A company that clears suspect objects for police forces and site owners needs a six-wheeled bomb disposal robot, so that nobody has to walk up to the object. It builds its own field equipment, and repairs it on site with hand tools.

The robot leaves a van, crosses kerbs, gravel and building floors, and works in rain but never wades. Its operator sees only through its cameras. It picks objects off the ground and off high shelves, pays out a hauling line, and holds a certified tool barrel of 30 mm diameter, which comes with its own separate control; an inert dummy is fitted for training. Commands come by radio, or by a trailed cable where radio is barred. If the link fails, or someone presses a button on the robot, all motion must stop and hold.

The maker is a sheet-metal and machine shop. Its press brake cannot fold a channel with sides deeper than 150 mm, and its edge tumbler takes pieces up to 300 mm long.

| Target | Value |
|---|---|
| Yearly volume | 20 |
| Parts and shop time, each | under €30,000 |
| Width over everything | 750 mm at most |
| Length over the wheels | 1,200 mm at most |
| Working mass | 155 kg at most |
| Ground clearance | 60 mm at least |
| Speed on the level | 2 km/h at least |
| Slope, loaded | 25° |
| Payload at full reach | 15 kg |
| Reach past the front wheels | 0.75 m at least |
| Working height | 2 m at least |
| Width of object that it can grip | 200 mm at least |
| Gripping force, wherever the object is held | 150 N at least |
| Running time at 300 W average | 2 h |
| Supply | 24 V |
| Ventilation, if the batteries give off gas | EN 62485-2 |

# The design

**What the brief asks of the structure**

1. **Load cases.** The arm's worst case is 15 kg at full reach with the forearm level. The drive's worst cases are a loaded 25° climb and a turn on the spot. I estimate 127 kg working mass, but size the drive for 139 kg, because fittings tend to add up.

**Six wheels within 1.2 m**

2. **Wheels.** Bought 330 mm tyres stand 362 mm apart, which makes 1,054 mm over the tyres. An edge could still enter the gap between two tyres and catch the hull. Four free-running 296 mm wheels therefore stand behind the gaps, between tyres and hull, 24 mm clear of level ground.

3. **One motor a side.** A motor in each wheel would need six gearboxes and brakes, each strong enough for the moment when only its wheel grips. One 400 W worm gearmotor a side, with chains to all three axles, costs less.
   - Torque: 35 N·m × 21/11 = 67 N·m a side.
   - Climb: 154 kg × 9.81 × sin 25° × 0.165 m = 105 N·m, against 134 N·m from both sides.
   - Spot turn with payload, at friction 0.7: 0.7 × 1,511 N × 2/3 × 0.362/0.538 × 0.165 = 78 N·m a side. That is over the continuous rating and under the 120 N·m peak, so spot turns must be short; how short, the motor's maker is to say.
   - Speed: 3,000 rpm / 40 × 11/21 = 39 rpm, or 2.4 km/h.

**A narrow hull that the brake can fold**

4. **Hull.** It is 256 mm wide, to fit between the free wheels. Its sides are about 240 mm deep, beyond the brake's 150 mm, so two L-shaped halves meet in a keel weld. They are 4 mm 5052 aluminium and weigh about 7 kg; steel of that thickness would weigh about 20 kg. Welded 6 mm plates stiffen the sides at the axles. A 10 mm plate under the floor takes the chain pull on the gearmotors.

5. **Axles outside, chains inside.** Each 20 mm stub axle runs in two 6204 bearings in a housing that stands mostly outside the hull. Inside, two chain planes a side, 89 and 111 mm from the centre, leave room for a 140 mm battery drawer.

**Energy that also balances the arm**

6. **Batteries.** Two sealed 12 V, 35 Ah lead batteries hold 840 Wh; the task takes 300 W × 2 h = 600 Wh. Lithium would be lighter, but dearer, and here 21 kg low in the tail is useful ballast. At full reach the payload tips with 15 × 9.81 × 1.02 m = 150 N·m about the front axle, and the forearm adds about 60. If the other 100 kg centre on the middle axle, they hold with 355 N·m. The batteries ride in a drawer that plugs itself in.

**An arm that holds without power**

7. **Layout.** A 630 mm lower arm carries a forearm that extends by 300 mm. A fixed forearm of the same reach would always project that much further in a corridor or van. At 30° the elbow is 106 mm ahead of the middle axle; adding 1,103 mm of forearm and 169 mm of claw puts the grip 0.85 m past the front tyres.

8. **Shoulder.** The payload gives 147 N × 1.82 m = 268 N·m, and the arm's own weight roughly 280 more. A geared joint of that size with a brake is expensive. Two stock screw actuators of 2,200 N, on levers of 230 mm with the arm low, give 1,010 N·m and hold when the power goes. With the arm at 100° the lever is 150 mm and they give 660 N·m, where the load is far smaller.

9. **Elbow.** One 4,400 N ball-screw actuator with a load brake pushes a crank under the forearm. Its lever falls from 180 mm folded to 75 mm fully raised. The raised end decides: it gives 330 N·m, and needs 180 for the payload and roughly 120 for the forearm, so the margin is small, and pin friction still comes off it.

10. **Extension.** A 40 × 3 mm stainless tube slides in a 50 mm square steel tube on acetal guides. A square slider at its tail stops it turning. Where it leaves the guide, about 150 N·m on 3,003 mm³ gives 50 MPa. Payload friction is about 0.2 × (529 + 676) = 241 N, against the actuator's 900 N.

**A claw with no cable across its roll joint**

11. **Jaws.** The jaw actuator sits on the roll axis and pushes through a hollow shaft onto a swivelling bronze yoke, so the rolling claw needs no slip ring. At the rated 2,700 N, each tip end gets 1,350 × 25/168 = 201 N. At friction 0.2 the pivots take 0.2 × (7 + 6) = 2.6 mm of the 25 mm lever, which leaves 180 N; an actuator rated 2,200 N would leave only 147. The 25 mm stroke turns each jaw 53°, which opens the tips to about 245 mm and the pads to about 215.
   - Pads: the tips' 4 mm edges are too narrow to face with rubber, so an aluminium block between each jaw's tips carries a pad 36 mm wide and 6 mm thick. Its upper edge meets a flat side with 1,350 × 22.4/135 = 224 N. Flat objects less than about 53 mm wide still meet the tips first.

12. **Wrist.** Pitch needs 147 N × 0.169 m = 25 N·m plus the wrist's own weight; the self-locking worm motor gives 40. A standard 50 mm bolt circle lets another tool replace the claw.

**Seeing, stopping and keeping dry**

13. **Cameras.** A zoom camera and lamp pan and tilt above the elbow. Fixed cameras look along the barrel, at the claw and from the deck.

14. **Stop.** The tail button and the radio-link watchdog are in series with the contactor's coil. When it drops out, spring brakes hold the drives and the claw's roll, a load brake holds the elbow's ball screw, and self-locking screws and worms hold the other joints. The arm's logic and cameras have a separate feed and stay on.

15. **Rain and gas.** Foam under the covers is squeezed from 3 to 2 mm. EN 62485-2 asks for 4.7 cm² of vent low and high; eight slots at each level give 8 cm². Open vents rule out wading.

**Making twenty a year**

- Sheet parts: laser-cut, folded and welded, with no dedicated tools. Edges that hands meet are tumbled up to 300 mm; longer ones are chamfered.
- Cross members, bars, jaw blocks and the mast: sawn from stock.
- Axles, their housings and most pins: turned. Wrist body and gear cover: milled, with their bearing seats bored.
- Arm pivots: reamed in line after welding, because welding moves them.
- Actuator boots: rubber, from the one simple mould in the design.
- Jaw pads: cut from 6 mm rubber sheet and glued to their blocks.
- Bought: wheels, chains, sprockets, motors, actuators, cameras, radio and connectors.

**Assembly and service**

1. Weld and coat the hull; bolt on the axle cartridges, chain tensioners and free wheels.
2. Fit gearmotors and chains, then the electronics and most of the cables inside the hull.
3. Hang the shoulder actuators, then fit decks, boots, posts and rails.
4. Pin on the lower arm and forearm; add extension, wrist, claw and camera head.
5. Plug in the outer cables. A coiled cord follows the extension.
6. Close the covers, fit the main wheels and slide in the batteries.

Eight screws free the battery drawer. The rear deck slides out between the shoulder posts once its eight screws are out and its cables unplugged.

**Check against the brief**

- Volume: met by processes that need almost no tooling.
- Cost: not costed; parts and shop hours are to be priced before release. Stock actuators, two drive motors, lead batteries and tool-free sheet work serve it.
- Width: met, about 660 mm. Length over wheels: met, 1,054 mm.
- Mass: 127 to 139 kg by estimate; to be weighed.
- Clearance: met under the hull, 74 mm at the motor screws; only wheels hang lower.
- Speed: met, 2.4 km/h. Slope: torque suffices; grip and balance to be tested.
- Payload: to be tested. By estimate the actuator forces suffice, but at the raised elbow that isn't shown: once the forearm is weighed and pin friction counted, its upper end switch may have to be set lower. The welded arm is to be proof-loaded.
- Reach: met, 0.85 m. Height: met, 2.2 m with the lower arm at 80°. Ground: met; with the lower arm at 30° and the forearm 53° down, the grip could go 25 mm below the floor.
- Claw opening: met, about 215 mm between the pads. Grip: to be tested; by estimate 180 N is left at the tip ends. A smooth 15 kg object needs friction of 147/(2 × 224) = 0.33 on the pads and 147/(2 × 180) = 0.41 at the tip ends, so heavy objects should be hooked. Some offer nothing to hook and could fall: at friction 0.2 the bare tips hold only 2 × 180 × 0.2 = 72 N, about 7 kg. They need wider ends faced with rubber; then tips, pads and jaw actuator are to be tested before release on a smooth, wet 15 kg object.
- Running time: not shown. The task takes 71% of the rated 840 Wh, and lead batteries give less at this rate. Their two-hour capacity must reach 600 Wh, or other batteries are needed; then to be tested, especially in the cold.
- Supply: met, 24 V. Gas vents: met, 8 cm² at each level.
- Trailed cable: its line unit takes the radio's plug; the unit is still to be chosen and tested.
- Hauling line: 80 m on a reel with drag; paying out is to be tested.
- Tool barrel: a 30 mm clamp holds it. Its supplier must state the recoil, and clamp and arm be checked against it.
- Repair on site: screwed and pinned units come off with hand tools; those with pressed bearings need complete spares.
- Kerbs, rain, and the stop by button and on a lost link: to be tested.

Weak spots still open: the claw hides the grip from its own camera at some roll angles, and the head can look steeply up only when it faces along the forearm. If the other cameras don't fill these gaps, one must be added.

Graver is the tipping, and safety against it is missed: above 80° of arm the robot is nearest to tipping backward and must drive slowly, and on a slope a raised or outstretched arm can tip it even at a standstill. Before release the control board needs a tilt sensor that limits the arm's height and reach there, slows the drive ahead of the limit, and at the limit lets it only return the way it came. Still to be worked out are the sensor's circuit on that board and, from weighed masses, how high and how far the arm may go at each tilt. Tests with the claw empty and with 15 kg must show that the limit leaves room for the jolt when the brakes drop in. The model doesn't have the tilt sensor.

design.py (build123d, millimetres) builds the pieces and their assembly, and ends with product, the parts list, where each made piece names the folder of its shop programs. Its other words: bodies: what moves as one, the first standing still; joins: how the copies of a body hold; joints: a tree, each at 0 in the pose drawn; stops: copies that meet at the end of a range; loops: pins that close a linkage; couples: gears, screws, belts and cables; rolls: how it runs on the floor; springs: their two ends; cables: drawn only; order: each copy with the way it comes from, and how far; show: about six seconds of the product at work; along: threaded on before the wire is fixed; slings: cloth or cord fast to two bodies; yearly: how many are made in a year; spec: the ratings, loads, sizes and flows of such a product; drives: what moves each axis; tools: tool points with their payload; harnesses: wires and cables with their ends, holds and runs, cut to length; tolerances: datums, sizes and fits that matter, by piece. Part 1 of 5:

FILE: design.py
"""Six-wheeled bomb disposal robot: skid-steered hull, two-link arm with extension, wrist, scissor claw and camera head."""

import math
from contextlib import contextmanager

from build123d import *


X, Y, Z = Vector(1, 0, 0), Vector(0, 1, 0), Vector(0, 0, 1)  # forward, left, up
SIDES = (-1, 1)  # right, left
CUT = Mode.SUBTRACT
CLEAR = {3: 3.4, 4: 4.5, 5: 5.5, 6: 6.6, 8: 9, 10: 10.5, 12: 12.5}  # clearance holes
TIGHT = 0.02  # interference of a bearing in its seat, the middle of N7
CLINCH = {3: 4.2, 4: 5.4, 5: 6.4}  # holes for self-clinching parts
EDGE_BREAK = 0.3  # cut edges that a hand meets are tumbled, or on long pieces chamfered so wide
STANDOFF_HOLE = 7.1  # for an M5 standoff, which stands proud by the seal's gap

# Hull
WALL, COVER, FOAM, SEAL = 4, 2, 3, 2  # the foam is squeezed to the seal's gap
HULL_Y, HULL_FLOOR, DECK, SPACER = 128, 90, 333, 19
TAIL, SEAM, CREASE, NOSE, NOSE_SLOPE = -460, 50, 168, 452, 15
REAR_SEAM, HATCH_Y, LEDGE = -135, 126, 20  # the rear deck is screwed from above, and slides out between the shoulder posts
HATCH_SCREWS = (-400, -322, -228, -156)
INNER_Y, FLOOR, RIM = HULL_Y - WALL, HULL_FLOOR + WALL, DECK - COVER - SEAL
PLAY = 1  # a side, between the welded hull and what goes over or into it; washers and shims take up what each hull leaves
COVER_Y, BAR_Y, SKIRT, SKIRT_SCREW = HULL_Y + PLAY + COVER, INNER_Y - PLAY, 22, 14
DECK_SCREWS, CREASE_SCREWS, SLOPE_SCREWS = (-120, -10), (100,), (40, 140, 240)
SLOPE_LENGTH, CREASE_RELIEF = 294, 8  # the nose cover's skirts stop short of its crease
SEAM_WING, SLOPE_WING = SEAM - 13, 170  # wing screws on top of the covers
BOX_REAR, BOX_KNEE, BOX_FRONT, BOX_Y, BOX_TOP, BOX_SLOPE = -420, -225, -170, 105, 390, 20  # the brow clears the boots with the arm fully raised
BOX_BROW = BOX_TOP - (BOX_FRONT - BOX_KNEE) * math.tan(math.radians(BOX_SLOPE))
BROW_LENGTH, DRIP_LIP = 62, (10, 22)
# Vents for the batteries' gas, 8 cm2 low in the tail and 8 cm2 high under the lid's lip; EN 62485-2 asks 4.7 each
LOW_VENT, LOW_VENTS = (26, 4), [(s * 107, z) for s in SIDES for z in (112, 122, 132, 142)]
HIGH_VENT, HIGH_VENTS = (34, 3), [(s * y, z) for s in SIDES for y in (26, 66) for z in (376, 383)]
BOX_POSTS = [(x, s * 94) for x in (-350, -242) for s in SIDES]
SOCKET_Z, FRONT_SOCKETS, SIDE_SOCKETS = 351, {"trunk": -20, "elbow": 20}, {"radio": (-294, -1), "horn": (-276, 1), "charge": (-206, 1)}
M23, M12 = (20, 23, 64), (16, 12, 48)  # a socket's two threads, and where its plug ends
CONNECTORS = {"Power": M23, "Elbow": M23, "Signal": M12, "Horn": M12, "Charge": M12}  # no two have the same coding
TOW_Z, TOW_SCREWS, TOW_EYE = 182, (-52, 52), (25, -10)
RAIL_D, RAIL_WALL, RAIL_BOLTS, RAIL_X = 16, 3, (175, 219), NOSE + 14
RAIL_PATH = [(RAIL_X, 108, 165), (RAIL_X, 108, 255), (424, 310, 366), (-205, 308, 347), (-495, 308, 420), (-495, 134, 420)]
RAIL_RADII = (50, 90, 130, 130)
MAST_X, MAST_Y, MAST_FOOT, MAST_LEAN, MAST_SPRING, MAST_LENGTH = -553, 164, 245, 3, 160, 525  # outboard of the raised arm
MAST_SCREWS = [(MAST_X, MAST_FOOT + z) for z in (10, 40)]
STOP_AT, ISOLATOR_AT = (-89, 302), (89, 302)  # y and z on the tail, beside the battery door
DOOR_SCREWS = [(s * y, z) for s in SIDES for y, z in ((81, 114), (81, 186), (81, 258), (30, 308))]
DECK_CAMERA_AT, RADIO_AT, RADIO_SCREWS, HORN_AT = (-398, -86), (-434, 362), (22, 123), (-392, 180, 360)

# Running gear; hubs are measured outward from the centre plane
PITCH, ROLLER, TOOTH_W = 12.7, 8.51, 7.2  # ISO 606 08B-1 chain
AXLE_PITCH, AXLE_Z, TYRE_R, TRACK_Y, LUGS = 28.5 * PITCH, 165, 165, 269, 13
AXLES = {"rear": -AXLE_PITCH, "middle": 0, "front": AXLE_PITCH}
CHAIN_IN, CHAIN_OUT = 89, 111  # the two chain planes
AXLE_HUB, MOTOR_HUB = (-TOOTH_W / 2, CHAIN_OUT - CHAIN_IN + TOOTH_W / 2), (-11, 11)  # the sprockets' hubs, from the inner plane
HUB_Y = HULL_Y + 6  # the face of the axle plate
AXLE_IN, COLLAR, WHEEL_SEAT, AXLE_OUT, HOUSING_END = 86, 196, 232, 302, 208
AXLE_FLOAT, AXLE_GROOVE = 1, (49.5, 1.85)  # room behind the inner bearing, and the DIN 472 groove that locates the outer one
SPROCKET_KEY, WHEEL_KEY = 28, 56  # each bears on nearly the whole length of its hub
KEYWAYS = [((0, 6.5, AXLE_IN + SPROCKET_KEY / 2), SPROCKET_KEY + 6), ((0, 6.5, 267), WHEEL_KEY)]
HOUSING_BOLTS = [(a * 26.5, b * 26.5) for a in SIDES for b in SIDES]
IDLERS, IDLER_Z, IDLER_Y, IDLER_R = {"rear": -AXLE_PITCH / 2, "front": AXLE_PITCH / 2}, 172, 173, 148
IDLER_SCREWS = [(a * 17, b * 17) for a in SIDES for b in SIDES]
IDLER_RIM = 190
SPINDLE_BOLTS = [(a * 15, b * 15) for a in SIDES for b in SIDES]  # their low heads stay out of the chain's plane
IDLER_BOLTS = [(X * (IDLER_RIM / 2 - 5.6)).rotate(Axis.Z, 60 * k + 15) for k in range(6)]
MOTOR_CENTRES = 163.85  # 42 links on 11 and 21 teeth
MOTOR_X, MOTOR_Y, GEARBOX_TOP = AXLE_PITCH - MOTOR_CENTRES, 40, 210
MOTOR_FEET, MOTOR_SLIDE = [(a * 28, b * 22) for a in SIDES for b in SIDES], 7
MOTOR_PLATE = (140, 2 * (HULL_Y - 14), 10)
TENSIONERS, TENSIONER_Z = {"rear": (-120, SPACER + 2), "front": (270, 0)}, 219.5  # x, and the stand-off from the wall
ECCENTRIC, TENSIONER_W = 13, 23

# Supply
BATTERY, BATTERY_X, POST_X, POST_Y = (195, 130, 165), (-362.5, -167.5), 72, -20  # the bay takes cases 2 larger or smaller each way
LINK_SPAN = BATTERY_X[1] - BATTERY_X[0] - 2 * POST_X
DRAWER_Y, DRAWER_FRONT, DRAWER_SIDE = 70, -53, 50  # the batteries ride in a drawer that plugs itself in
RAIL_T, BATTERY_PAD, DRAWER_PINS = 3, 20, [(s * 52, 111) for s in SIDES]
DRAWER_FLOOR = FLOOR + RAIL_T  # on two rails, clear of the keel weld
DRAWER_TOP = DRAWER_FLOOR + DRAWER_SIDE
STRAP, STRAP_Z = (25, 1.2), DRAWER_TOP - 14
DOCK_Z, DOCK_SCREWS, DOCK_DEPTH, DOCK_FLANGE = 122, (-34, 34), 26, 4.6
BATTERY_TOP = DRAWER_FLOOR + COVER + BATTERY[2]
BAR_X, BAR_Z, MOUNT_H = (-350, -159), BATTERY_TOP + 23.5, 10
TRAY_Z, TRAY_MOUNT_Y = BAR_Z + 6 + MOUNT_H, 74
CONTROL_BOARD, CONTROL_AT = (180, 100), (-284, 14)
CONTROL_HOLES = [(a * 85, b * 45) for a in (-1, 0, 1) for b in SIDES]
CONTACTOR_AT, MAINS_D = (-290, -63), 7.6
HULL_TIES = {  # by side, each as x, z and its bundle's diameter
    -1: {"supply": [(-180, 304, 12.2), (-95, 264, 12.2), (22, 246, 15.2), (105, 250, 15.2)]},
    1: {"plus": [(x, 262, MAINS_D) for x in (-320, -215, -110)], "signal": [(-230, 302, 5), (-90, 302, 5), (30, 258, 5), (110, 250, 5)]},
}
BRIDGE_AT, BRIDGE_D, TIE_BRIDGE_H = (-45, 228), 8, 6
CONTROLLER_HOLES = [(a * 36, b * 44) for a in SIDES for b in SIDES]

# Lower arm; its x runs from shoulder to elbow
SHOULDER, ARM_LENGTH, ARM_ANGLE = (-440, 425), 630, 52
POST_T, CHEEK_T, CHEEK_Y = 6, 10, 136
POST_BOLTS = [(x, z) for x in (-440, -395) for z in (255, 300)]
POST_MOUNTS = [(-440, 343), (-410, 343)]
RADIO_Y = -HULL_Y - POST_T - SPACER - 4
TRUNNION, LIFT_Y, LIFT_PIN, ELBOW_TAIL_PIN = (-20, 280), 70, (233, 5), (312, 28)
TRUNNION_BAR_AT, HANGER_SCREWS, HANGER_Y = (42, RIM - 20), (295.5, 310.5), (LIFT_Y - 28, LIFT_Y + 28)
STAY = (-24, -3)  # behind the trunnion, where the outer hanger is bolted to the hull so that the bar takes no twist
BOOT_X, BOOT_WALL, BOOT_SLOT, BOOT_PLATE = -54, 2.5, (130, 56), (144, 72)
BOOT_NECK = 0.94 * 30 + 2 * BOOT_WALL  # stretched over the actuator's tube
BOOT_SCREWS = [(a * 64, b * 28) for a in SIDES for b in SIDES]
PIN, LUG_T, LUG_Y = 12.7, 8, 17
TRUNNION_BUSH = (25.4 * 5 / 8, 25.4 / 2)  # outside and length of the inch bush
CROSS_AT, ROOT_AT, ELBOW_BOSS = (269, 40), (92, 12), 26
ARM_CLIPS = [(165, 2), (350, 2), (520, 2)]

# Forearm, from the elbow axis
TUBE_Z, OUTER_TUBE, INNER_TUBE, EXTENSION = 43, (-69, 492), (-25, 692), 300
GUIDE_FLANGE, WIPER = 10, (47, 4)
TUBE_TOP, TUBE_BOTTOM, GUSSET_BOTTOM = TUBE_Z + 25, TUBE_Z - 25, TUBE_Z - 31
CRANK_PIN, PUSH_Z, PUSH_PINS = (174, -83), 89, (197, 674)
ELBOW_CLOSED, ELBOW_STROKE = 330, 160  # the elbow actuator between its pins
GUIDE_SCREWS = [(OUTER_TUBE[1] - 20, TUBE_Z + s * 16.5) for s in SIDES]
BRACKET, BRACKET_SCREWS, BRACKET_Y, BRACKET_FOOT, BRACKET_TOP = (44, 124), [(56, 50), (112, 50)], 34.5, 40, 106  # 0.5 clear of the pads on each side
PAD_Y = 28
BARREL_AT, BARREL_SCREWS = (-145, 72), [(36, -95), (36, -65)]
REEL_AT, REEL_Y, REEL_R, REEL_W = (524, 141), 63, 82, 58
DRAG_SPRING = 4  # fitted, of 6.5 free and 2 solid: 60 N
REEL_SCREWS = [(19, 0), (0, 19), (-19, 0), (0, -19)]
BALANCER_AT, AIM_AT, AIM_SCREWS, SHELF_Z = (-135, 88), (374, -92, 118), (-28, -8), 62
CORD_CLIP, CORD_Y, CORD_D, COIL, COIL_R, COIL_TURNS = (448, 71), -36, 7, (500, 668), 9, 21
JUNCTION_X, JUNCTION, ARM_BOARD = 382, (156, 92, 52.6), (124, 82)
ARM_BOARD_HOLES, BOARD_BOSS = [(a * 57, b * 36) for a in SIDES for b in SIDES], 8
PORT_Y, PORT_Z, VENT_AT = 27, -14, (15, -17)
FOREARM_CLIPS = [(95, s * 38) for s in SIDES]

# Wrist and claw; the claw's z runs up the roll axis from the jaw pivot
WRIST, CLAW_LEAN = (803, 53), 25
PITCH_HUB = (-66, 36)  # so far above the jaw pivot that the open jaws roll under the pitch motor
BLOCK_LENGTH, BLOCK_Y, BODY_Y = 38, 24, 22.8
WRIST_SCREWS = [(x, TUBE_Z + s * 12) for x in (701, 721) for s in SIDES]
PITCH_SCREWS = [(-51, -11), (-51, 15), (-36, 2)]
WRIST_CLIP, CLAW_CAMERA_SCREWS = (706, 71), (59, 68)
CORD_Z, CORD_ENDS = WRIST_CLIP[1] + 12, (CORD_CLIP[0] + 12, WRIST_CLIP[0] - 12)
FORK_T, FORK_TOP, BODY_LOW, BODY_TOP, COVER_TOP = 5, 46, 54, 86, 116
ROLL_SEATS = (BODY_LOW + 7.2, BODY_TOP - 12)  # the floors under a 6805, which floats, and a 6005, which takes the grip's thrust
GEAR_W, GEAR_SEAT, GEAR_ROOM, NUT_ROOM, SHAFT_TOP = 14, 22, 14.5, 22, BODY_TOP + 21.4
GEAR_KEYWAY, TAB_SLOT = (0, GEAR_SEAT / 2 - 3.5, BODY_TOP + GEAR_W / 2), (0, -8.3, SHAFT_TOP - 4)  # the middles of their floors
FLANGE_BOLTS = [(a * 25 / math.sqrt(2), b * 25 / math.sqrt(2)) for a in SIDES for b in SIDES]  # ISO 9409-1-50-4-M6 circle
COVER_SCREWS, COVER_DOWELS = [(a * 29, b * 17) for a in SIDES for b in SIDES], [(s * 31, s * 8) for s in SIDES]
PINION_TEETH, GEAR_TEETH, PINION_BEARING = 17, 52, 116.25  # module 1
PINION_JOURNAL, PINION_BUSH = 13.96, (16, 8)
PINION_AT = Vector((PINION_TEETH + GEAR_TEETH) / 2, 0).rotate(Axis.Z, PINION_BEARING)
ROLL_SCREWS = [PINION_AT + Vector(0, s * 13).rotate(Axis.Z, PINION_BEARING) for s in SIDES]
GRIPPER_FLANGE, GRIPPER_BEARING = 6, 60  # the jaw actuator's flange lies so that a driver passes the roll motor and the end switches
GRIPPER_SCREWS = [(X * s * 24.5).rotate(Axis.Z, GRIPPER_BEARING) for s in SIDES]
CLAW_LENS = (52.5, 12, 50)  # at the case's outer edge, so that it looks between the jaw's spacers at the grip
JAW_T, JAW_OUT, JAW_IN, JAW_STROKE = 4, 31, 26.5, 25
PIVOT_SLEEVE, PIVOT_FLANGE, PIVOT_FLATS = 9.3, 2.5, 17
JAW_PIN, JAW_BRACE, TIP_SCREWS, LINK = (25, -13), (32, -60), [(41, -101), (59, -96)], 22
JAW_BLOCK, BLOCK_SCREWS, JAW_PAD = (6.5, 36.5, -155, -135), [(20, -150), (31, -141)], (36, 6)  # the closed pads stay 1 apart
YOKE_Z, GRIP, TIP_TEETH = JAW_PIN[1] + LINK, 120, 10
CROSSHEAD, SWIVEL = (-9, 6), 5  # the yoke's faces from its pins, and its thrust bearing's height
ROD_END = YOKE_Z + CROSSHEAD[1] + SWIVEL

# Camera head, from the pan axis at the height of the tilt axis
PAN_X, TILT_Z, TILT, TILT_MOTOR_DROOP = 87, 180, 5, 15
TILT_X = 20  # the tilt axis lies ahead of the pan axis, so that the hood looks fully down at any pan
PAN_SEATS, PAN_HOUSING = (10, 15), 22  # the floors under two 6902 bearings and their housing's height, from the bracket
HOOD_Y, HOOD_TOP, HOOD_REAR, HOOD_FRONT = 75, 71, -178, 136
HOOD_EDGE = [(HOOD_REAR, -26), (26, -40), (100, -24), (HOOD_FRONT, 26)]  # the lower edge of its sides
HOOD_SCREWS, LAMP_SCREWS, YOKE_Y, YOKE_FOOT = (-134, -52, 30), [(85, -30), (85, 30)], 57.5, -46
YOKE_TIE, HOOD_CLIPS = -36, [(-50, 12), (-10, 12)]
WORM_HOLES, HUB_SCREWS = [(x, s * 15) for x in (-35, 13) for s in SIDES], [(a * 8, b * 8) for a in SIDES for b in SIDES]


def on(at, z, x=None):
    """A place at a point, with its z along a direction."""
    z = Vector(z).normalized()
    return Plane(Vector(at), x_dir=x or (Y if abs(z.X) > 0.99 else X - z * z.X), z_dir=z).location


def xz(p, y=0):
    return Vector(p[0], y, p[1])


def point(frame, *p):
    return (frame * Pos(Vector(*p))).position


def heading(frame, way=Z):
    return point(frame, way) - frame.position


# The links' frames
ARM = Pos(xz(SHOULDER)) * Rot(0, -ARM_ANGLE, 0)
FORE = Pos(point(ARM, ARM_LENGTH, 0, 0))
PITCH_AXIS = FORE * Pos(xz(WRIST))
CLAW = PITCH_AXIS * Rot(0, -CLAW_LEAN, 0) * Pos(-xz(PITCH_HUB))
PITCH_WORM = Rot(0, -CLAW_LEAN, 0) * Pos(24, -35, 0)
PAN = FORE * Pos(PAN_X, 0, TILT_Z)
TILT_AXIS = PAN * Pos(TILT_X, 0, 0)
HEAD = TILT_AXIS * Rot(0, TILT, 0) * Pos(-TILT_X, 0, 0)
SLOPE = Pos(CREASE, 0, DECK) * Rot(0, NOSE_SLOPE, 0)
BROW = Pos(BOX_KNEE, 0, BOX_TOP) * Rot(0, BOX_SLOPE, 0)
LIFT_SPAN = point(ARM, xz(LIFT_PIN)) - xz(TRUNNION)
LIFT = on(xz(TRUNNION), LIFT_SPAN)
BOOT_FOOT = Plane(LIFT.inverse() * Pos(BOOT_X, 0, DECK))
ELBOW_SPAN = point(FORE, xz(CRANK_PIN)) - point(ARM, xz(ELBOW_TAIL_PIN))
ELBOW_DRIVE = on(point(ARM, xz(ELBOW_TAIL_PIN)), ELBOW_SPAN)
MAST = Pos(MAST_X, MAST_Y, MAST_FOOT) * Rot(0, -MAST_LEAN, 0)


# ---------------------------------------------------------------- features

def outline(*corners):
    """A sketch through corners (x, y) or (x, y, radius)."""
    flat = [c[:2] for c in corners]
    area = sum(a[0] * b[1] - a[1] * b[0] for a, b in zip(flat, flat[1:] + flat[:1]))
    with BuildSketch() as sketch:
        Polygon(*(flat if area > 0 else flat[::-1]), align=None)
        for c in corners:
            if len(c) > 2:
                fillet(sketch.vertices().sort_by_distance((c[0], c[1], 0))[0], c[2])
    return sketch.sketch


def rectangle(x0, x1, y0, y1, *radius):
    return outline((x0, y0, *radius), (x1, y0, *radius), (x1, y1, *radius), (x0, y1, *radius))


def folded(path, t, r):
    """The section of a sheet t thick that lies left of path, bent at the inside radius r."""
    path = [Vector(p) for p in path]
    lefts = [Z.cross(b - a).normalized() for a, b in zip(path, path[1:])]
    near, far = [], []
    for p, a, b in zip(path, lefts[:1] + lefts, lefts + lefts[-1:]):
        q, turn = p + (a + b) * (t / (1 + a.dot(b))), a.cross(b).Z
        radii = [(), ()] if abs(turn) < 1e-6 else [(r + t,), (r,)] if turn > 0 else [(r,), (r + t,)]
        near.append((p.X, p.Y, *radii[0]))
        far.append((q.X, q.Y, *radii[1]))
    return outline(*near, *far[::-1])


def along_x(sketch, x0, x1, mode=Mode.ADD):
    extrude(Plane.YZ.offset(x0) * sketch, x1 - x0, dir=X, mode=mode)


def along_y(sketch, y0, y1, mode=Mode.ADD):
    extrude(Plane.XZ.offset(-y0) * sketch, y1 - y0, dir=Y, mode=mode)


def along_z(sketch, z0, z1, mode=Mode.ADD):
    extrude(Plane.XY.offset(z0) * sketch, z1 - z0, dir=Z, mode=mode)


def spun(*corners, mode=Mode.ADD):
    """Revolves a half section of (radius, z) corners about z."""
    revolve(Plane.XZ * outline(*corners), Axis.Z, mode=mode)


def bosses(points, way, d, length, mode=Mode.ADD):
    with Locations(*[on(p, way) for p in points]):
        Cylinder(d / 2, length, align=(Align.CENTER, Align.CENTER, Align.MIN), mode=mode)


def holes(points, way, d, depth=None):
    """Holes from points along way; right through the piece if no depth is given."""
    if depth:
        bosses(points, way, d, depth, CUT)
    else:
        bosses([Vector(p) - Vector(way) * 1000 for p in points], way, d, 2000, CUT)


def tapped(points, way, d, depth):
    """Blind threads, with the tap drill's hole three pitches deeper."""
    pitch = {3: 0.5, 4: 0.7, 5: 0.8, 6: 1, 8: 1.25}[d]
    holes(points, way, d, depth)
    holes(points, way, d - pitch, depth + 3 * pitch)


def vents(places, size, x0, x1):
    """Level slots through a wall that faces along x."""
    with BuildSketch() as slots:
        with Locations(*places):
            SlotOverall(*size)
    along_x(slots.sketch, x0, x1, CUT)


def make_ring(bore, outside, length):
    with BuildPart() as ring:
        spun((bore / 2, 0), (outside / 2, 0), (outside / 2, length), (bore / 2, length))
    return ring.part


# ---------------------------------------------------------------- hull

DECK_SEATS = [Vector(x, 0, DECK - SKIRT_SCREW) for x in DECK_SCREWS]
HATCH_SEATS = [Vector(x, s * (INNER_Y - LEDGE / 2), DECK) for x in HATCH_SCREWS for s in SIDES]
NOSE_SEATS = [Vector(x, 0, DECK - SKIRT_SCREW) for x in CREASE_SCREWS] + [point(SLOPE, s, 0, -SKIRT_SCREW) for s in SLOPE_SCREWS]
SEAM_WINGS = [Vector(SEAM_WING, s * (INNER_Y - LEDGE / 2), DECK) for s in SIDES]
SLOPE_WINGS = [Vector(SLOPE_WING, s * (INNER_Y - LEDGE / 2), 0) for s in SIDES]
TRUNNION_SEATS = [xz(TRUNNION_BAR_AT) + (s * 10, 0, -8) for s in SIDES]
CLAMP_SEATS = [Vector(x, 0, BAR_Z) for x in BAR_X]
MOTOR_SEATS = [Vector(MOTOR_X + a, s * MOTOR_Y + b, HULL_FLOOR) for s in SIDES for a, b in MOTOR_FEET]
SPINDLE_SEATS = [Vector(x + a, 0, IDLER_Z + b) for x in IDLERS.values() for a, b in SPINDLE_BOLTS]
RIM_CREASE = CREASE - (DECK - RIM) * math.tan(math.radians(NOSE_SLOPE / 2))
NOSE_RIM = RIM - (NOSE - RIM_CREASE) * math.tan(math.radians(NOSE_SLOPE))


def make_hull_half(side):
    """The tub is too deep for the brake, so its halves meet in a keel seam."""
    with BuildPart() as tub:
        along_x(folded([(0, HULL_FLOOR), (side * HULL_Y, HULL_FLOOR), (side * HULL_Y, RIM)][::side], WALL, 6), TAIL + WALL, NOSE - WALL)
        along_y(outline((RIM_CREASE, RIM), (NOSE, NOSE_RIM), (NOSE, RIM)), -HULL_Y, HULL_Y, CUT)
        holes([(x, 0, AXLE_Z) for x in AXLES.values()], Y, 54.3)
        holes([(x + a, 0, AXLE_Z + b) for x in AXLES.values() for a, b in HOUSING_BOLTS] + SPINDLE_SEATS + TRUNNION_SEATS + CLAMP_SEATS, Y, CLEAR[6])
        holes([(x, 0, IDLER_Z) for x in IDLERS.values()], Y, CLEAR[12])
        holes([(x, 0, TENSIONER_Z) for x, _ in TENSIONERS.values()] + [xz(p) for p in POST_BOLTS] + [xz(TRUNNION) + xz(STAY)], Y, CLEAR[8])
        holes(DECK_SEATS + NOSE_SEATS, Y, CLINCH[5])
        holes([(90, side * 100, HULL_FLOOR)], Z, 6, WALL)  # drain
        with BuildSketch(Plane.XY.offset(HULL_FLOOR)):  # the gearmotors slide to tension their chains
            with Locations(*[(p.X, p.Y) for p in MOTOR_SEATS]):
                SlotCenterToCenter(MOTOR_SLIDE, CLEAR[8])
        extrude(amount=WALL, mode=CUT)
    return tub.part


def make_left_hull_half():
    return make_hull_half(1)


def make_right_hull_half():
    return make_hull_half(-1)


def end_plate(top):
    return outline((-HULL_Y, top), (-HULL_Y, HULL_FLOOR, 10), (HULL_Y, HULL_FLOOR, 10), (HULL_Y, top))


def make_nose_plate():
    with BuildPart() as plate:
        along_x(end_plate(NOSE_RIM), -WALL, 0)
        holes([(0, y, TOW_Z) for y in TOW_SCREWS], X, CLEAR[8])
        holes([(0, s * RAIL_PATH[0][1], z) for s in SIDES for z in RAIL_BOLTS], X, CLINCH[5])
    return plate.part


def doorway():
    y = DRAWER_Y + 2.5
    return outline((-y, DRAWER_FLOOR), (y, DRAWER_FLOOR), (y, 270, 6), (40, 299, 6), (-40, 299, 6), (-y, 270, 6))


def door_outline():
    return outline((-89, HULL_FLOOR, 3), (89, HULL_FLOOR, 3), (89, 270, 8), (45, 317, 8), (-45, 317, 8), (-89, 270, 8))


def make_tail_plate():
    with BuildPart() as plate:
        along_x(end_plate(RIM), 0, WALL)
        along_x(doorway(), 0, WALL, CUT)  # for the battery drawer
        holes([(0, *at) for at in (STOP_AT, ISOLATOR_AT)], X, 22.4)  # IEC 60947-5-1 22 mm cut-outs
        holes([(0, *at) for at in DOOR_SCREWS], X, STANDOFF_HOLE)
        vents(LOW_VENTS, LOW_VENT, 0, WALL)
    return plate.part


def make_battery_door():
    with BuildPart() as door:
        along_x(door_outline(), -WALL, 0)
        holes([(0, *at) for at in DOOR_SCREWS], X, 6)
    return door.part


def make_door_seal():
    with BuildPart() as seal:  # its middle presses the batteries against the drawer's pad
        along_x(door_outline(), 0, FOAM)
        along_x(rectangle(-DRAWER_Y - 1, DRAWER_Y + 1, DRAWER_FLOOR, DRAWER_TOP + 1), 0, FOAM, CUT)
        holes([(0, *at) for at in DOOR_SCREWS], X, 8)
    return seal.part


def make_door_handle():
    with BuildPart() as handle:
        along_z(outline((0, -55), (-34, -55, 12), (-34, 55, 12), (0, 55)), -3, 3)
        along_z(rectangle(-24, 10, -45, 45, 6), -3, 3, CUT)
    return handle.part


def make_battery_drawer():
    with BuildPart() as drawer:
        along_x(folded([(-DRAWER_Y, DRAWER_TOP), (-DRAWER_Y, DRAWER_FLOOR), (DRAWER_Y, DRAWER_FLOOR), (DRAWER_Y, DRAWER_TOP)], COVER, COVER), TAIL - SEAL, DRAWER_FRONT)
        with BuildSketch(Plane.XZ):
            with Locations(*[(x, STRAP_Z - 2) for x in BATTERY_X]):
                SlotOverall(STRAP[0] + 7, 4)
        extrude(amount=DRAWER_Y, both=True, mode=CUT)
    return drawer.part


def make_drawer_front():
    y, z = DRAWER_Y - COVER, DRAWER_FLOOR + COVER
    with BuildPart() as front:
        along_x(outline((-y, z, COVER), (y, z, COVER), (y, DRAWER_TOP), (-y, DRAWER_TOP)), -3, 3)
        holes([(0, y, DOCK_Z) for y in DOCK_SCREWS], X, 4)
        holes([(0, *at) for at in DRAWER_PINS], X, 13)
    return front.part


def make_battery_pad():
    with BuildPart() as pad:  # squeezed by 2 to 10, as the cases' lengths vary
        along_x(rectangle(-45, 45, DRAWER_FLOOR + 8, DRAWER_TOP - 2), -BATTERY_PAD, 0)
    return pad.part


def make_drawer_pin():
    with BuildPart() as pin:  # centres the drawer's front and holds it down
        spun((0, 0), (4.5, 0), (6, 1.5), (6, 60), (3.5, 66), (0, 66))
    return pin.part


def make_cover_tab():
    with BuildPart() as tab:
        along_z(rectangle(-15, 15, -LEDGE / 2, LEDGE / 2), -WALL, 0)
        holes([(0, 0)], Z, STANDOFF_HOLE)
    return tab.part


def make_motor_plate():
    """Welded under the floor, where the keel seam is dressed flush; it carries the chains' pull on the gearmotors to the hull's sides."""
    l, w, t = MOTOR_PLATE
    with BuildPart() as plate:
        with BuildSketch():
            RectangleRounded(l, w, 12)
            with Locations(*[(p.X - MOTOR_X, p.Y) for p in MOTOR_SEATS]):
                SlotCenterToCenter(MOTOR_SLIDE, CLEAR[8] + 1, mode=CUT)
        extrude(amount=-t)
    return plate.part


def make_tie_bridge():
    with BuildPart() as bridge:  # welded to the wall; a cable tie through it keeps its bundle off the chains
        along_y(outline((-12, 0), (12, 0), (12, TIE_BRIDGE_H, 3), (-12, TIE_BRIDGE_H, 3)), -1.5, 1.5)
        along_y(rectangle(-4.5, 4.5, -3, 3, 1), -1.5, 1.5, CUT)
    return bridge.part


def make_bar_shim():
    with BuildPart() as shim:  # drops over its screw; each hull takes those that fill its gap
        with BuildSketch():
            RectangleRounded(22, 18, 2)
            with Locations((-10, 0)):
                SlotCenterToCenter(20, 8.4, mode=CUT)
        extrude(amount=PLAY)
    return shim.part


def make_deck_ledge():
    with BuildPart() as ledge:
        along_z(rectangle(TAIL + WALL, REAR_SEAM - 10, -LEDGE / 2, LEDGE / 2), -WALL, 0)
        holes([(x, 0) for x in HATCH_SCREWS], Z, STANDOFF_HOLE)
    return ledge.part


def make_doubler():
    with BuildPart() as doubler:
        along_y(rectangle(-454, -380, 240, 315, 5), -6, 6)
        holes([xz(p) for p in POST_BOLTS], Y, 8)
    return doubler.part


def make_axle_plate():
    """Spreads the stub axles' moments over the hull's side."""
    top = [corner for x in AXLES.values() for corner in ((x - 75, 202, 8), (x - 60, 235, 15), (x + 60, 235, 15), (x + 75, 202, 8))]
    with BuildPart() as plate:
        along_y(outline((top[0][0], 101, 8), *top, (top[-1][0], 101, 8)), -3, 3)
        holes([(x, 0, AXLE_Z) for x in AXLES.values()], Y, 55.5)
        holes([(x + a, 0, AXLE_Z + b) for x in AXLES.values() for a, b in HOUSING_BOLTS] + SPINDLE_SEATS, Y, 7.5)
        holes([(x, 0, IDLER_Z) for x in IDLERS.values()], Y, 13.5)
    return plate.part


def make_deck_beam():
    with BuildPart() as beam:  # carries the seal under the decks' seam
        Box(20, 2 * INNER_Y, 12)
    return beam.part


def make_angle(length, leg, t):
    with BuildPart() as angle:
        along_x(outline((0, 0), (leg, 0), (leg, t), (t, t), (t, leg), (0, leg)), -length / 2, length / 2)
    return angle.part


def make_battery_rail():
    return make_angle(380, 20, RAIL_T)


def make_bulkhead():
    with BuildPart() as bulkhead:
        add(make_angle(168, 40, 6))
        along_y(outline((-84, 0), (84, 0), (44, 40), (-44, 40)), 0, 40, Mode.INTERSECT)  # the middle sprockets come off over its sloping ends
        holes([(x, 0, DOCK_Z - FLOOR) for x in DOCK_SCREWS], Y, 4)
    return bulkhead.part


def make_cable_bridge():
    with BuildPart() as bridge:  # carries the battery cables over the rear chain
        bosses([(0, 0)], Z, BRIDGE_D, 52)
    return bridge.part


def make_deck_seal():
    with BuildPart() as seal:
        along_z(rectangle(TAIL, CREASE, -HULL_Y + 0.6, HULL_Y - 0.6), 0, FOAM)
        for rear, front in ((TAIL + 8, REAR_SEAM - 9), (REAR_SEAM + 9, SEAM - 16), (SEAM + 10, CREASE)):
            along_z(rectangle(rear, front, -HULL_Y + 8, HULL_Y - 8), 0, FOAM, CUT)
        holes(SEAM_WINGS, Z, 7)
    return seal.part


def make_nose_seal():
    with BuildPart() as seal:
        along_z(rectangle(0, SLOPE_LENGTH, -HULL_Y + 0.6, HULL_Y - 0.6), 0, FOAM)
        along_z(rectangle(0, SLOPE_LENGTH - 8, -HULL_Y + 8, HULL_Y - 8), 0, FOAM, CUT)
    return seal.part


def cover_section(top):
    return folded([(COVER_Y, top - SKIRT), (COVER_Y, top), (-COVER_Y, top), (-COVER_Y, top - SKIRT)], COVER, COVER)


def make_rear_deck():
    with BuildPart() as deck:
        along_z(rectangle(TAIL, REAR_SEAM - 0.5, -HATCH_Y, HATCH_Y, 2), DECK - COVER, DECK)
        along_z(rectangle(BOX_REAR + 12, BOX_FRONT - 12, -87, 87, 10), DECK - COVER, DECK, CUT)  # hatch under the box
        holes(HATCH_SEATS, Z, 6)
    return deck.part


def make_front_deck():
    with BuildPart() as deck:
        along_x(cover_section(DECK), REAR_SEAM + 0.5, SEAM)
        with BuildSketch(Plane.XY.offset(DECK)):
            with Locations(*[(BOOT_X, s * LIFT_Y) for s in SIDES]):
                SlotOverall(*BOOT_SLOT)
        extrude(amount=-COVER, mode=CUT)
        holes([(BOOT_X + a, s * LIFT_Y + b) for s in SIDES for a, b in BOOT_SCREWS], Z, CLINCH[4])
        holes(DECK_SEATS, Y, 6)
        holes(SEAM_WINGS, Z, 7)
    return deck.part


def make_nose_cover():
    knee = point(SLOPE, CREASE_RELIEF, 0, 0)
    with BuildPart() as cover:
        along_x(cover_section(DECK), SEAM + 1, CREASE - CREASE_RELIEF)
        along_y(folded([(knee.X, knee.Z), (CREASE, DECK), (CREASE - CREASE_RELIEF, DECK)], COVER, COVER), 2 * COVER - COVER_Y, COVER_Y - 2 * COVER)
        extrude(SLOPE * (Plane.YZ.offset(CREASE_RELIEF) * cover_section(0)), SLOPE_LENGTH - CREASE_RELIEF, dir=heading(SLOPE, X))
        holes(NOSE_SEATS, Y, 6)
        holes([point(SLOPE, p) for p in SLOPE_WINGS], heading(SLOPE), 7)
    return cover.part


def make_box_wall(side):
    with BuildPart() as wall:
        along_z(folded([(BOX_FRONT, side * BOX_Y), (BOX_REAR, side * BOX_Y), (BOX_REAR, 0)][::side], COVER, COVER), DECK, BOX_TOP - SEAL)
        along_y(outline((BOX_KNEE, BOX_TOP - SEAL), (BOX_FRONT, BOX_BROW - SEAL), (BOX_FRONT, BOX_TOP)), -BOX_Y, BOX_Y, CUT)
        holes([(x, 0, SOCKET_Z) for x, s in SIDE_SOCKETS.values() if s == side], Y, 16.3)  # M12 sockets with an M16 body
        vents([(y, z) for y, z in HIGH_VENTS if y * side > 0], HIGH_VENT, BOX_REAR, BOX_REAR + COVER)
    return wall.part


def make_left_box_wall():
    return make_box_wall(1)


def make_right_box_wall():
    return make_box_wall(-1)


def make_box_front():
    with BuildPart() as front:
        along_x(rectangle(-BOX_Y + COVER, BOX_Y - COVER, DECK, BOX_BROW - SEAL), -COVER, 0)
        holes([(0, y, SOCKET_Z) for y in FRONT_SOCKETS.values()], X, 20.3)  # M23 sockets with an M20 body
    return front.part


def make_box_post():
    with BuildPart() as post:
        bosses([(0, 0)], Z, 12, BOX_TOP - DECK)
        tapped([(0, 0, BOX_TOP - DECK)], -Z, 5, 12)
    return post.part


def make_lid_gasket(length):
    """A foam U that is open at x = 0."""
    with BuildPart() as seal:
        along_z(rectangle(0, length, -BOX_Y - 1, BOX_Y + 1), -FOAM, 0)
        along_z(rectangle(0, length - 8, 4.5 - BOX_Y, BOX_Y - 4.5), -FOAM, 0, CUT)
    return seal.part


def make_lid_seal():
    return make_lid_gasket(BOX_KNEE - BOX_REAR + 1)


def make_brow_seal():
    return make_lid_gasket(BROW_LENGTH)


def make_box_lid():
    edge, lip = point(BROW, BROW_LENGTH, 0, 0), BOX_REAR - DRIP_LIP[0]
    with BuildPart() as lid:  # its rear lip keeps rain out of the vents
        along_y(folded([(lip, BOX_TOP - DRIP_LIP[1]), (lip, BOX_TOP), (BOX_KNEE, BOX_TOP), (edge.X, edge.Z)], COVER, COVER), -BOX_Y - 1, BOX_Y + 1)
        holes(BOX_POSTS, Z, 6)
        holes([DECK_CAMERA_AT], Z, CLEAR[12])
    return lid.part


def make_rail(side):
    path = [Vector(x, side * y, z) for x, y, z in RAIL_PATH]
    with BuildPart() as rail:
        with BuildLine() as line:
            FilletPolyline(*path, radius=RAIL_RADII)
        with BuildSketch(Plane(path[0], z_dir=Z)):
            Circle(RAIL_D / 2)
            Circle(RAIL_D / 2 - RAIL_WALL, mode=CUT)
        sweep(path=line.wire())
        holes([(RAIL_X - RAIL_D, path[0].Y, z) for z in RAIL_BOLTS], X, CLEAR[5], 2 * RAIL_D)
        holes([path[-1]], Y * side, 12, 20)
    return rail.part


def make_left_rail():
    return make_rail(1)


def make_right_rail():
    return make_rail(-1)


def make_rail_foot():
    with BuildPart() as foot:
        along_z(rectangle(0, 6, -8, 8), RAIL_BOLTS[0] - 8, RAIL_BOLTS[1] + 6)
        holes([(0, 0, z) for z in RAIL_BOLTS], X, CLEAR[5])
    return foot.part


def make_tow_plate():
    with BuildPart() as plate:
        along_x(rectangle(-68, 68, -16, 16, 4), 0, 6)
        holes([(0, y, 0) for y in TOW_SCREWS], X, CLEAR[8])
    return plate.part


def make_tow_lug():
    with BuildPart() as lug:
        along_y(outline((0, 14), (0, -14), (38, -26, 10), (38, 6, 10)), -3, 3)
        holes([xz(TOW_EYE)], Y, 8.4)
    return lug.part


def make_mast_bracket():
    with BuildPart() as bracket:
        along_y(outline((MAST_X - 16, MAST_FOOT, 5), (-426, MAST_FOOT - 4, 8), (-426, 314, 8), (MAST_X - 16, MAST_FOOT + 50, 5)), 0, POST_T)
        holes([xz(p) for p in POST_BOLTS[:2]], Y, CLEAR[8])
        holes([xz(p) for p in MAST_SCREWS], Y, CLEAR[6])
    return bracket.part


def make_mast_socket():
    face = HULL_Y + 2 * POST_T
    with BuildPart() as socket:
        along_z(rectangle(MAST_X - 16, MAST_X + 14, face, face + 40), MAST_FOOT, MAST_FOOT + 50)
        holes([MAST.position], heading(MAST), 16.2)
        tapped([xz(p, face) for p in MAST_SCREWS], Y, 6, 11.5)
        holes([point(MAST, 0, 16, 25)], -Y, 6, 16)
    return socket.part


def make_mast():
    with BuildPart() as mast:
        bosses([(0, 0)], Z, 16, MAST_LENGTH)
        tapped([(0, 0, 0)], Z, 8, 16)
        tapped([(0, 0, MAST_LENGTH)], -Z, 6, 15)
    return mast.part


def make_radio_bracket():
    with BuildPart() as bracket:
        along_y(rectangle(-465, -398, 331, 500, 6), 0, 4)
        holes([xz(RADIO_AT) + Z * z for z in RADIO_SCREWS], Y, CLEAR[5])
        holes([xz(p) for p in POST_MOUNTS], Y, CLEAR[6])
    return bracket.part


def make_battery_bar():
    with BuildPart() as bar:  # carries the electronics tray over the batteries
        Box(20, 2 * BAR_Y, 12)
        for s in SIDES:
            tapped([(0, s * BAR_Y, 0)], Y * -s, 6, 15)
        holes([(0, s * TRAY_MOUNT_Y) for s in SIDES], Z, 4)
    return bar.part


def make_battery_link():
    with BuildPart() as link:  # slotted, as the posts' distance varies with the cases
        with BuildSketch():
            SlotCenterToCenter(LINK_SPAN, 20)
            with GridLocations(LINK_SPAN, 0, 2, 1):
                SlotCenterToCenter(3, CLEAR[6], mode=CUT)
        extrude(amount=2)
    return link.part


def make_electronics_tray():
    with BuildPart() as tray:
        along_z(rectangle(-378, -148, -86, 86, 8), 0, 3)
        along_z(rectangle(-186, -130, -52, 52, 8), 0, 3, CUT)  # the shoulder actuators' leads pass here
        holes([(x, s * TRAY_MOUNT_Y) for x in BAR_X for s in SIDES], Z, 5)
        holes([Vector(CONTROL_AT) + p for p in CONTROL_HOLES], Z, CLINCH[3])
        holes([Vector(CONTACTOR_AT) + X * s * 38 for s in SIDES], Z, CLINCH[4])
    return tray.part


def make_controller_plate():
    with BuildPart() as plate:  # spreads the drive controller's heat
        along_z(rectangle(-44, 44, -72, 72, 6), 0, 6)
        with BuildSketch():  # slots, so that each gearmotor tensions its own chain
            with GridLocations(56, 2 * (MOTOR_Y + 22), 2, 2):
                SlotCenterToCenter(MOTOR_SLIDE, CLEAR[6])
        extrude(amount=6, mode=CUT)
        holes(CONTROLLER_HOLES, Z, 4)
    return plate.part


# ---------------------------------------------------------------- running gear

def axle_housing_bore():
    """From the hull outward: a sliding seat for the floating 6204, and a tight one for the fixed 6204 and the 25 x 47 lip seal."""
    slide, seat, floor = (47 + TIGHT) / 2, (47 - TIGHT) / 2, INNER_Y + 14 + AXLE_FLOAT
    return [(24, INNER_Y), (slide, INNER_Y + 0.5), (slide, floor), (21, floor), (21, COLLAR - 14), (seat, COLLAR - 14), (seat, HOUSING_END - 1), (24, HOUSING_END)]


def make_axle_housing():
    with BuildPart() as housing:
        spun((26.5, INNER_Y), (27, INNER_Y + 0.5), (27, HUB_Y), (45, HUB_Y), (45, HUB_Y + 10), (29, HUB_Y + 10), (29, HOUSING_END - 1), (28, HOUSING_END), *axle_housing_bore()[::-1])
        holes([(0, 0, COLLAR)], Z, *AXLE_GROOVE)
        holes(HOUSING_BOLTS, Z, 6)
    return housing.part


def keyway(at, length, width=6):
    """The floor of a DIN 6885 keyway along z, about its middle; it faces away from the axis."""
    with BuildSketch(Plane(at, x_dir=Z, z_dir=Y * at[1])) as floor:
        SlotOverall(length, width)
    return floor.sketch


def make_axle():
    with BuildPart() as axle:
        spun((0, AXLE_IN), (9.5, AXLE_IN), (10, AXLE_IN + 0.5), (10, COLLAR), (12, COLLAR), (12.5, COLLAR + 0.5), (12.5, WHEEL_SEAT - 1), (12, WHEEL_SEAT),
             (10, WHEEL_SEAT), (10, AXLE_OUT - 0.5), (9.5, AXLE_OUT), (0, AXLE_OUT))
        tapped([(0, 0, AXLE_IN)], Z, 8, 16)
        tapped([(0, 0, AXLE_OUT)], -Z, 8, 16)
        for at, length in KEYWAYS:
            extrude(keyway(at, length), 5, mode=CUT)
    return axle.part


def make_bearing_spacer():
    return make_ring(21, 27, COLLAR - INNER_Y - 28)


def make_sprocket_spacer():
    return make_ring(21, 27, INNER_Y - CHAIN_OUT - TOOTH_W / 2)


def make_idler_spacer():
    return make_ring(15.2, 20, 26)  # the end screw clamps the inner rings through it


def make_idler_rim():
    return make_ring(IDLER_RIM - 6, IDLER_RIM, 44)  # carries the tyre; the discs' tie bolts centre it


def make_idler_spindle():
    seat = IDLER_Y - 22
    with BuildPart() as spindle:  # carries two 6002 bearings
        spun((0, INNER_Y), (5.6, INNER_Y), (6.1, INNER_Y + 0.5), (6.1, HUB_Y), (28, HUB_Y), (28, HUB_Y + 7), (10, HUB_Y + 7),
             (10, seat), (7.5, seat), (7.5, seat + 43.4), (7, seat + 43.9), (0, seat + 43.9))
        tapped([(0, 0, seat + 43.9)], -Z, 6, 14)
        holes(SPINDLE_BOLTS, Z, 6)
    return spindle.part


def make_idler_hub():
    seat = (32 - TIGHT) / 2
    with BuildPart() as hub:  # seats for two 6002 bearings, one 0.2 deeper than the spacer asks
        spun((16.5, -22), (31, -22), (31, 22), (16.5, 22), (seat, 21.5), (seat, 12.8), (14, 12.8), (14, -13), (seat, -13), (seat, -21.5))
        for s in SIDES:
            tapped([(*p, s * 22) for p in IDLER_SCREWS], Z * -s, 5, 11)
    return hub.part


def make_idler_disc():
    with BuildPart() as disc:
        bosses([(0, 0)], Z, 216, 2)
        holes([(0, 0)], Z, 28)
        holes(IDLER_SCREWS + IDLER_BOLTS, Z, CLEAR[5])
    return disc.part


def make_tensioner_core():
    with BuildPart() as core:  # half a turn lowers its roller by 26
        bosses([(ECCENTRIC, 0)], Z, 40, TENSIONER_W)
        holes([(0, 0)], Z, 8.5)
        holes([(ECCENTRIC + 7, s * 10, TENSIONER_W) for s in SIDES], -Z, 5, 8)  # a pin spanner turns and holds it while the nut is tightened
    return core.part


def make_tensioner_roller():
    return make_ring(40.5, 54, TENSIONER_W - 1)


def make_wall_spacer():
    return make_ring(9, 20, SPACER)


# ---------------------------------------------------------------- shoulder and lower arm

def make_trunnion_bar():
    with BuildPart() as bar:
        Box(40, 2 * BAR_Y, 40)
        for s in SIDES:
            tapped([(a * 10, s * BAR_Y, -8) for a in SIDES], Y * -s, 6, 14)
        tapped([(p.X - TRUNNION_BAR_AT[0], p.Y, 20) for p in SEAM_WINGS], -Z, 5, 11)
        holes([(0, s * y, z - TRUNNION_BAR_AT[1]) for s in SIDES for y in HANGER_Y for z in HANGER_SCREWS], X, CLEAR[6])
    return bar.part


def make_trunnion_hanger():
    foot, rise = TRUNNION_BAR_AT[0] - 20 - TRUNNION[0], sum(HANGER_SCREWS) / 2 - TRUNNION[1]
    with BuildPart() as hanger:
        along_y(outline((foot, rise - 14), (foot, rise + 14), (16, rise + 14, 8), (-36, 8, 10), (-36, -15, 10), (14, -15, 10)), -6, 6)
        holes([(0, 0, 0)], Y, TRUNNION_BUSH[0])
        holes([xz(STAY)], Y, 8)
        tapped([(foot, 0, z - TRUNNION[1]) for z in HANGER_SCREWS], -X, 6, 13)
    return hanger.part


def make_boot_form(inset):
    """The gaiter's outside, or with an inset its inside, in the actuator's frame."""
    with BuildPart() as form:
        with BuildSketch(BOOT_FOOT):
            Ellipse(58 - 1.5 * inset, 25.5 - inset)
        with BuildSketch(Plane.XY.offset(108 - inset)):
            with Locations((5, 0)):
                Ellipse(23.5 - inset, 21.5 - inset)
        with BuildSketch(Plane.XY.offset(162)):
            Circle(BOOT_NECK / 2 - inset)
        loft(ruled=True)
        bosses([(0, 0, 162)], Z, BOOT_NECK - 2 * inset, 16)
    return form.part


def make_boot():
    """Its plate squeezes its flange on the deck, a clamp its neck on the actuator's tube, and it flexes between them."""
    with BuildPart() as boot:
        add(make_boot_form(0))
        with BuildSketch(BOOT_FOOT):
            RectangleRounded(*BOOT_PLATE, 6)
            with Locations(*[(x + 1, y) for x, y in BOOT_SCREWS]):
                Circle(3.5, mode=CUT)
        extrude(amount=BOOT_WALL / BOOT_FOOT.z_dir.Z, dir=Z)
        add(make_boot_form(BOOT_WALL), mode=CUT)
    return boot.part


def make_boot_plate():
    with BuildPart() as plate:
        with BuildSketch():
            RectangleRounded(*BOOT_PLATE, 6)
            SlotOverall(*BOOT_SLOT, mode=CUT)
        extrude(amount=2)
        holes(BOOT_SCREWS, Z, CLEAR[4])
    return plate.part


def make_shoulder_post():
    with BuildPart() as post:
        along_y(outline((TAIL, 236, 5), (-378, 236, 5), (-378, 345, 20), (-416, 452, 24), (-462, 452, 24), (-513, 434, 14), (-513, 404, 14), (TAIL, 370, 20)), -POST_T / 2, POST_T / 2)
        holes([xz(p) for p in POST_BOLTS], Y, CLEAR[8])
        holes([xz(p) for p in POST_MOUNTS], Y, 6)
        holes([xz(SHOULDER)], Y, 12.1)
        holes([RAIL_PATH[-1]], Y, 13)
    return post.part


def make_shoulder_pin():
    with BuildPart() as pin:
        spun((0, -24), (5, -24), (6, -23), (6, -3.5), (4.7, -3.5), (4.7, 0), (9.48, 0), (9.98, 0.5), (9.98, 14), (16, 14), (16, 17), (15, 18), (0, 18))
        holes([(s * 11, 0, 18) for s in SIDES], -Z, 4, 2)  # for a pin spanner
    return pin.part

def make_arm_cheek():
    with BuildPart() as cheek:
        along_y(outline((-28, -24, 22), (ARM_LENGTH - 42, -22), (ARM_LENGTH - 34, -30, 3), (ARM_LENGTH + 34, -30, 5), (ARM_LENGTH + 34, ELBOW_BOSS, 5), (ARM_LENGTH - 34, ELBOW_BOSS, 3),
                        (ARM_LENGTH - 34, 12, 3), (335, 66, 60), (220, 70, 60), (64, 46, 60), (-28, 22, 22)), -CHEEK_T / 2, CHEEK_T / 2)
        for window in (outline((140, 18, 5), (205, 22, 5), (205, 46, 5), (140, 34, 5)), rectangle(254, 284, 25, 55, 4), outline((372, 12, 5), (485, 4, 4), (485, 16, 4), (372, 32, 5))):
            along_y(window, -CHEEK_T, CHEEK_T, CUT)
        holes([(0, 0, 0)], Y, 23)
        holes([(ARM_LENGTH, 0, 0)], Y, 20)
        holes([(ARM_LENGTH, 0, 0)], Z, 5, ELBOW_BOSS)  # a set screw keeps the elbow pin from turning
        holes([xz(p) for p in ARM_CLIPS], Y, 5)
    return cheek.part


def make_cross_member(w, h, wall):
    with BuildPart() as member:
        Box(w, 2 * CHEEK_Y, h)
        Box(w - 2 * wall, 2 * CHEEK_Y, h - 2 * wall, mode=CUT)
        holes([(0, s * 100, -h / 2) for s in SIDES], Z, 5, wall)  # vents and drains
    return member.part


def make_arm_cross_tube():
    return make_cross_member(40, 40, 4)


def make_arm_root_tube():
    return make_cross_member(80, 50, 4)


def make_lift_lug():
    with BuildPart() as lug:
        along_y(outline((249, 56), (249, 20), (285, 20), (244, -11, 12), (217, -11, 14), (217, 16, 12)), -LUG_T / 2, LUG_T / 2)
        holes([xz(LIFT_PIN)], Y, PIN)
    return lug.part


def make_elbow_lug():
    with BuildPart() as lug:
        along_y(outline((289, 58), (289, 20), (287, 20), (287, 13), (326, 13, 14), (326, 38, 12)), -LUG_T / 2, LUG_T / 2)
        holes([xz(ELBOW_TAIL_PIN)], Y, PIN)
    return lug.part


def make_headed_pin(d, grip, groove, width):
    """A clevis pin, 0.05 under its hole, with a DIN 6799 groove."""
    r, end = d / 2 - 0.025, -grip - width - 3
    with BuildPart() as pin:
        spun((0, 3), (d / 2 + 2, 3), (d / 2 + 2.5, 2.5), (d / 2 + 2.5, 0), (r, 0), (r, 0.8 - grip), (r - 0.3, -grip), (groove / 2, -grip), (groove / 2, -grip - width),
             (r - 0.3, -grip - width), (r - 0.3, end + 0.7), (r - 1, end), (0, end))
    return pin.part


def make_clevis_pin():
    return make_headed_pin(PIN, 42.4, 10, 1.25)


def make_extension_pin():
    return make_headed_pin(8, 20.5, 6, 0.75)


def elbow_pin_profile():
    r, end = 19.94 / 2, CHEEK_Y + CHEEK_T
    return [(r - 0.4, -end), (r, 1 - end), (r, end - 1), (r - 0.4, end)]


def make_elbow_pin():
    end = CHEEK_Y + CHEEK_T
    with BuildPart() as pin:
        spun((0, -end), *elbow_pin_profile(), (0, end))
        for s in SIDES:
            tapped([(0, 0, s * end)], Z * -s, 8, 17)
    return pin.part


# ---------------------------------------------------------------- forearm

def make_forearm_tube():
    with BuildPart() as tube:
        along_x(rectangle(-25, 25, TUBE_BOTTOM, TUBE_TOP, 5), *OUTER_TUBE)
        along_x(rectangle(-22, 22, TUBE_BOTTOM + 3, TUBE_TOP - 3, 2), *OUTER_TUBE, CUT)
        holes([xz(p) for p in GUIDE_SCREWS], Y, CLEAR[4])
        holes([(OUTER_TUBE[0] + 19, 0, TUBE_BOTTOM)], Z, 4, 3)  # the capped tube breathes and drains here
    return tube.part


def make_elbow_tube():
    end = CHEEK_Y - 1.8
    with BuildPart() as tube:
        spun((11.5, -end), (18, -end), (18, end), (11.5, end), (11.5, end - 14), (11, end - 14.3), (11, 14.3 - end), (11.5, 14 - end))
    return tube.part


def make_elbow_gusset():
    with BuildPart() as gusset:
        along_z(outline((13.4, -126), (30, -126, 5), (146, -40, 5), (146, 40, 5), (30, 126, 5), (13.4, 126)), GUSSET_BOTTOM, TUBE_BOTTOM)
        holes(BARREL_SCREWS, Z, CLEAR[8])
        holes(FOREARM_CLIPS, Z, 5)
    return gusset.part


def make_elbow_crank():
    x, z = CRANK_PIN
    with BuildPart() as crank:
        along_y(outline((x - 14, TUBE_BOTTOM), (x - 14, z - 14, 12), (x + 12, z - 14, 12), (x + 20, z + 30, 30), (x + 82, TUBE_BOTTOM)), -LUG_T / 2, LUG_T / 2)
        holes([xz(CRANK_PIN)], Y, PIN)
    return crank.part


def make_push_lug(height):
    with BuildPart() as lug:
        along_y(outline((-11, -height), (11, -height), (9, 9, 8), (-9, 9, 8)), -3, 3)
        holes([(0, 0, 0)], Y, 8)
    return lug.part


def make_anchor_lug():
    return make_push_lug(PUSH_Z - TUBE_TOP)


def make_extension_lug():
    return make_push_lug(PUSH_Z - TUBE_Z - 20)


def make_balancer_ear():
    x, z = BALANCER_AT
    with BuildPart() as ear:
        along_y(outline((-28, 30, 3), (-28, 58, 3), (x - 6, z + 18, 10), (x - 18, z - 8, 10), (-58, 30, 10)), -2, 2)
        holes([xz(BALANCER_AT)], Y, CLEAR[6])
    return ear.part


def make_camera_shelf():
    """It reaches out toward the barrel, so that the camera looks along it, past reel and claw."""
    x, y, z = AIM_AT
    with BuildPart() as shelf:
        along_x(folded([(-25, TUBE_Z), (-25, z), (y - 12, z)], 4, 4), x - 38, x + 2)
        holes([(x + a, y) for a in AIM_SCREWS], Z, CLEAR[5])
    return shelf.part


def make_cord_lug():
    with BuildPart() as lug:
        along_y(rectangle(-9, 9, -24, 7, 3), -5, 0)
        holes([(0, 0, 0)], Y, 5)
    return lug.part


def make_reel_bracket():
    x, z = REEL_AT
    back = REEL_Y + REEL_W / 2 + 12
    with BuildPart() as bracket:
        along_x(folded([(25, SHELF_Z - 6), (back, SHELF_Z - 6), (back, 90)], 6, 6), 375, 415)
        along_y(outline((375, 90), (415, 90), (415, 100, 4), (x + 20, z - 20, 12), (x + 20, z + 18, 8), (375, 122, 8)), back - 6, back)
        holes([xz(REEL_AT)], Y, 8.4)
        along_y(outline((383, 102, 3), (440, 113, 3), (440, 123, 3), (383, 112, 3)), back - 6, back, CUT)
    return bracket.part


def make_reel_flange():
    with BuildPart() as flange:
        bosses([(0, 0)], Z, 2 * REEL_R, 2)
        holes([(0, 0)], Z, 13)
        holes(REEL_SCREWS, Z, CLEAR[4])
        holes([(s * 64, s * 36) for s in SIDES], Z, 4)  # the line's end is tied off in these
    return flange.part


def make_reel_drum():
    with BuildPart() as drum:
        spun((6, -REEL_W / 2), (30, -REEL_W / 2), (30, REEL_W / 2), (6, REEL_W / 2))
        for s in SIDES:
            tapped([(*p, s * REEL_W / 2) for p in REEL_SCREWS], Z * -s, 4, 12)
    return drum.part


def make_reel_spindle():
    head, seat = -REEL_W / 2 - 2 - DRAG_SPRING, REEL_W / 2 + 6
    with BuildPart() as spindle:  # a wave spring under its head gives the reel its drag
        spun((0, head - 4), (9, head - 4), (10, head - 3), (10, head), (5.95, head), (5.95, seat), (3.1, seat), (3.1, seat + 2.5), (4, seat + 2.5), (4, seat + 17), (3, seat + 18), (0, seat + 18))
        holes([(s * 6.5, 0, head - 4) for s in SIDES], Z, 3, 2)  # for a pin spanner
    return spindle.part


def junction_section():
    l, _, h = JUNCTION
    return [(l / 2, TUBE_BOTTOM - h + 1.5 + SEAL), (l / 2, TUBE_BOTTOM), (-l / 2, TUBE_BOTTOM), (-l / 2, TUBE_BOTTOM - h + 1.5 + SEAL)]


def make_junction_base():
    l, w, _ = JUNCTION
    with BuildPart() as base:
        along_y(folded(junction_section(), 1.5, 1.5), 1.5 - w / 2, w / 2 - 1.5)
        holes([(0, -PORT_Y, PORT_Z)], X, 16.3)  # M16 glands
        holes([(0, y, PORT_Z) for y in (0, PORT_Y)], -X, 16.3, l)
    return base.part


def make_junction_side(*vents):
    """Seal-welded to the base, so that the box is open only below."""
    front, *top, rear = junction_section()
    with BuildPart() as side:
        along_y(outline(front, *[(*p, 3) for p in top], rear), -0.75, 0.75)
        for at in vents:
            holes([xz(at)], Y, 12.2)
    return side.part


def make_left_junction_side():
    return make_junction_side(VENT_AT)


def make_right_junction_side():
    return make_junction_side()


def junction_lid(inset):
    l, w, _ = JUNCTION
    return rectangle(inset - l / 2, l / 2 - inset, inset - w / 2, w / 2 - inset, 2)


def make_junction_cover():
    with BuildPart() as cover:
        along_z(junction_lid(-1.5), 0, 1.5)
        holes(ARM_BOARD_HOLES, Z, 3.8)
    return cover.part


def make_junction_seal():
    with BuildPart() as seal:
        along_z(junction_lid(-1.5), 0, FOAM)
        along_z(junction_lid(5), 0, FOAM, CUT)
    return seal.part
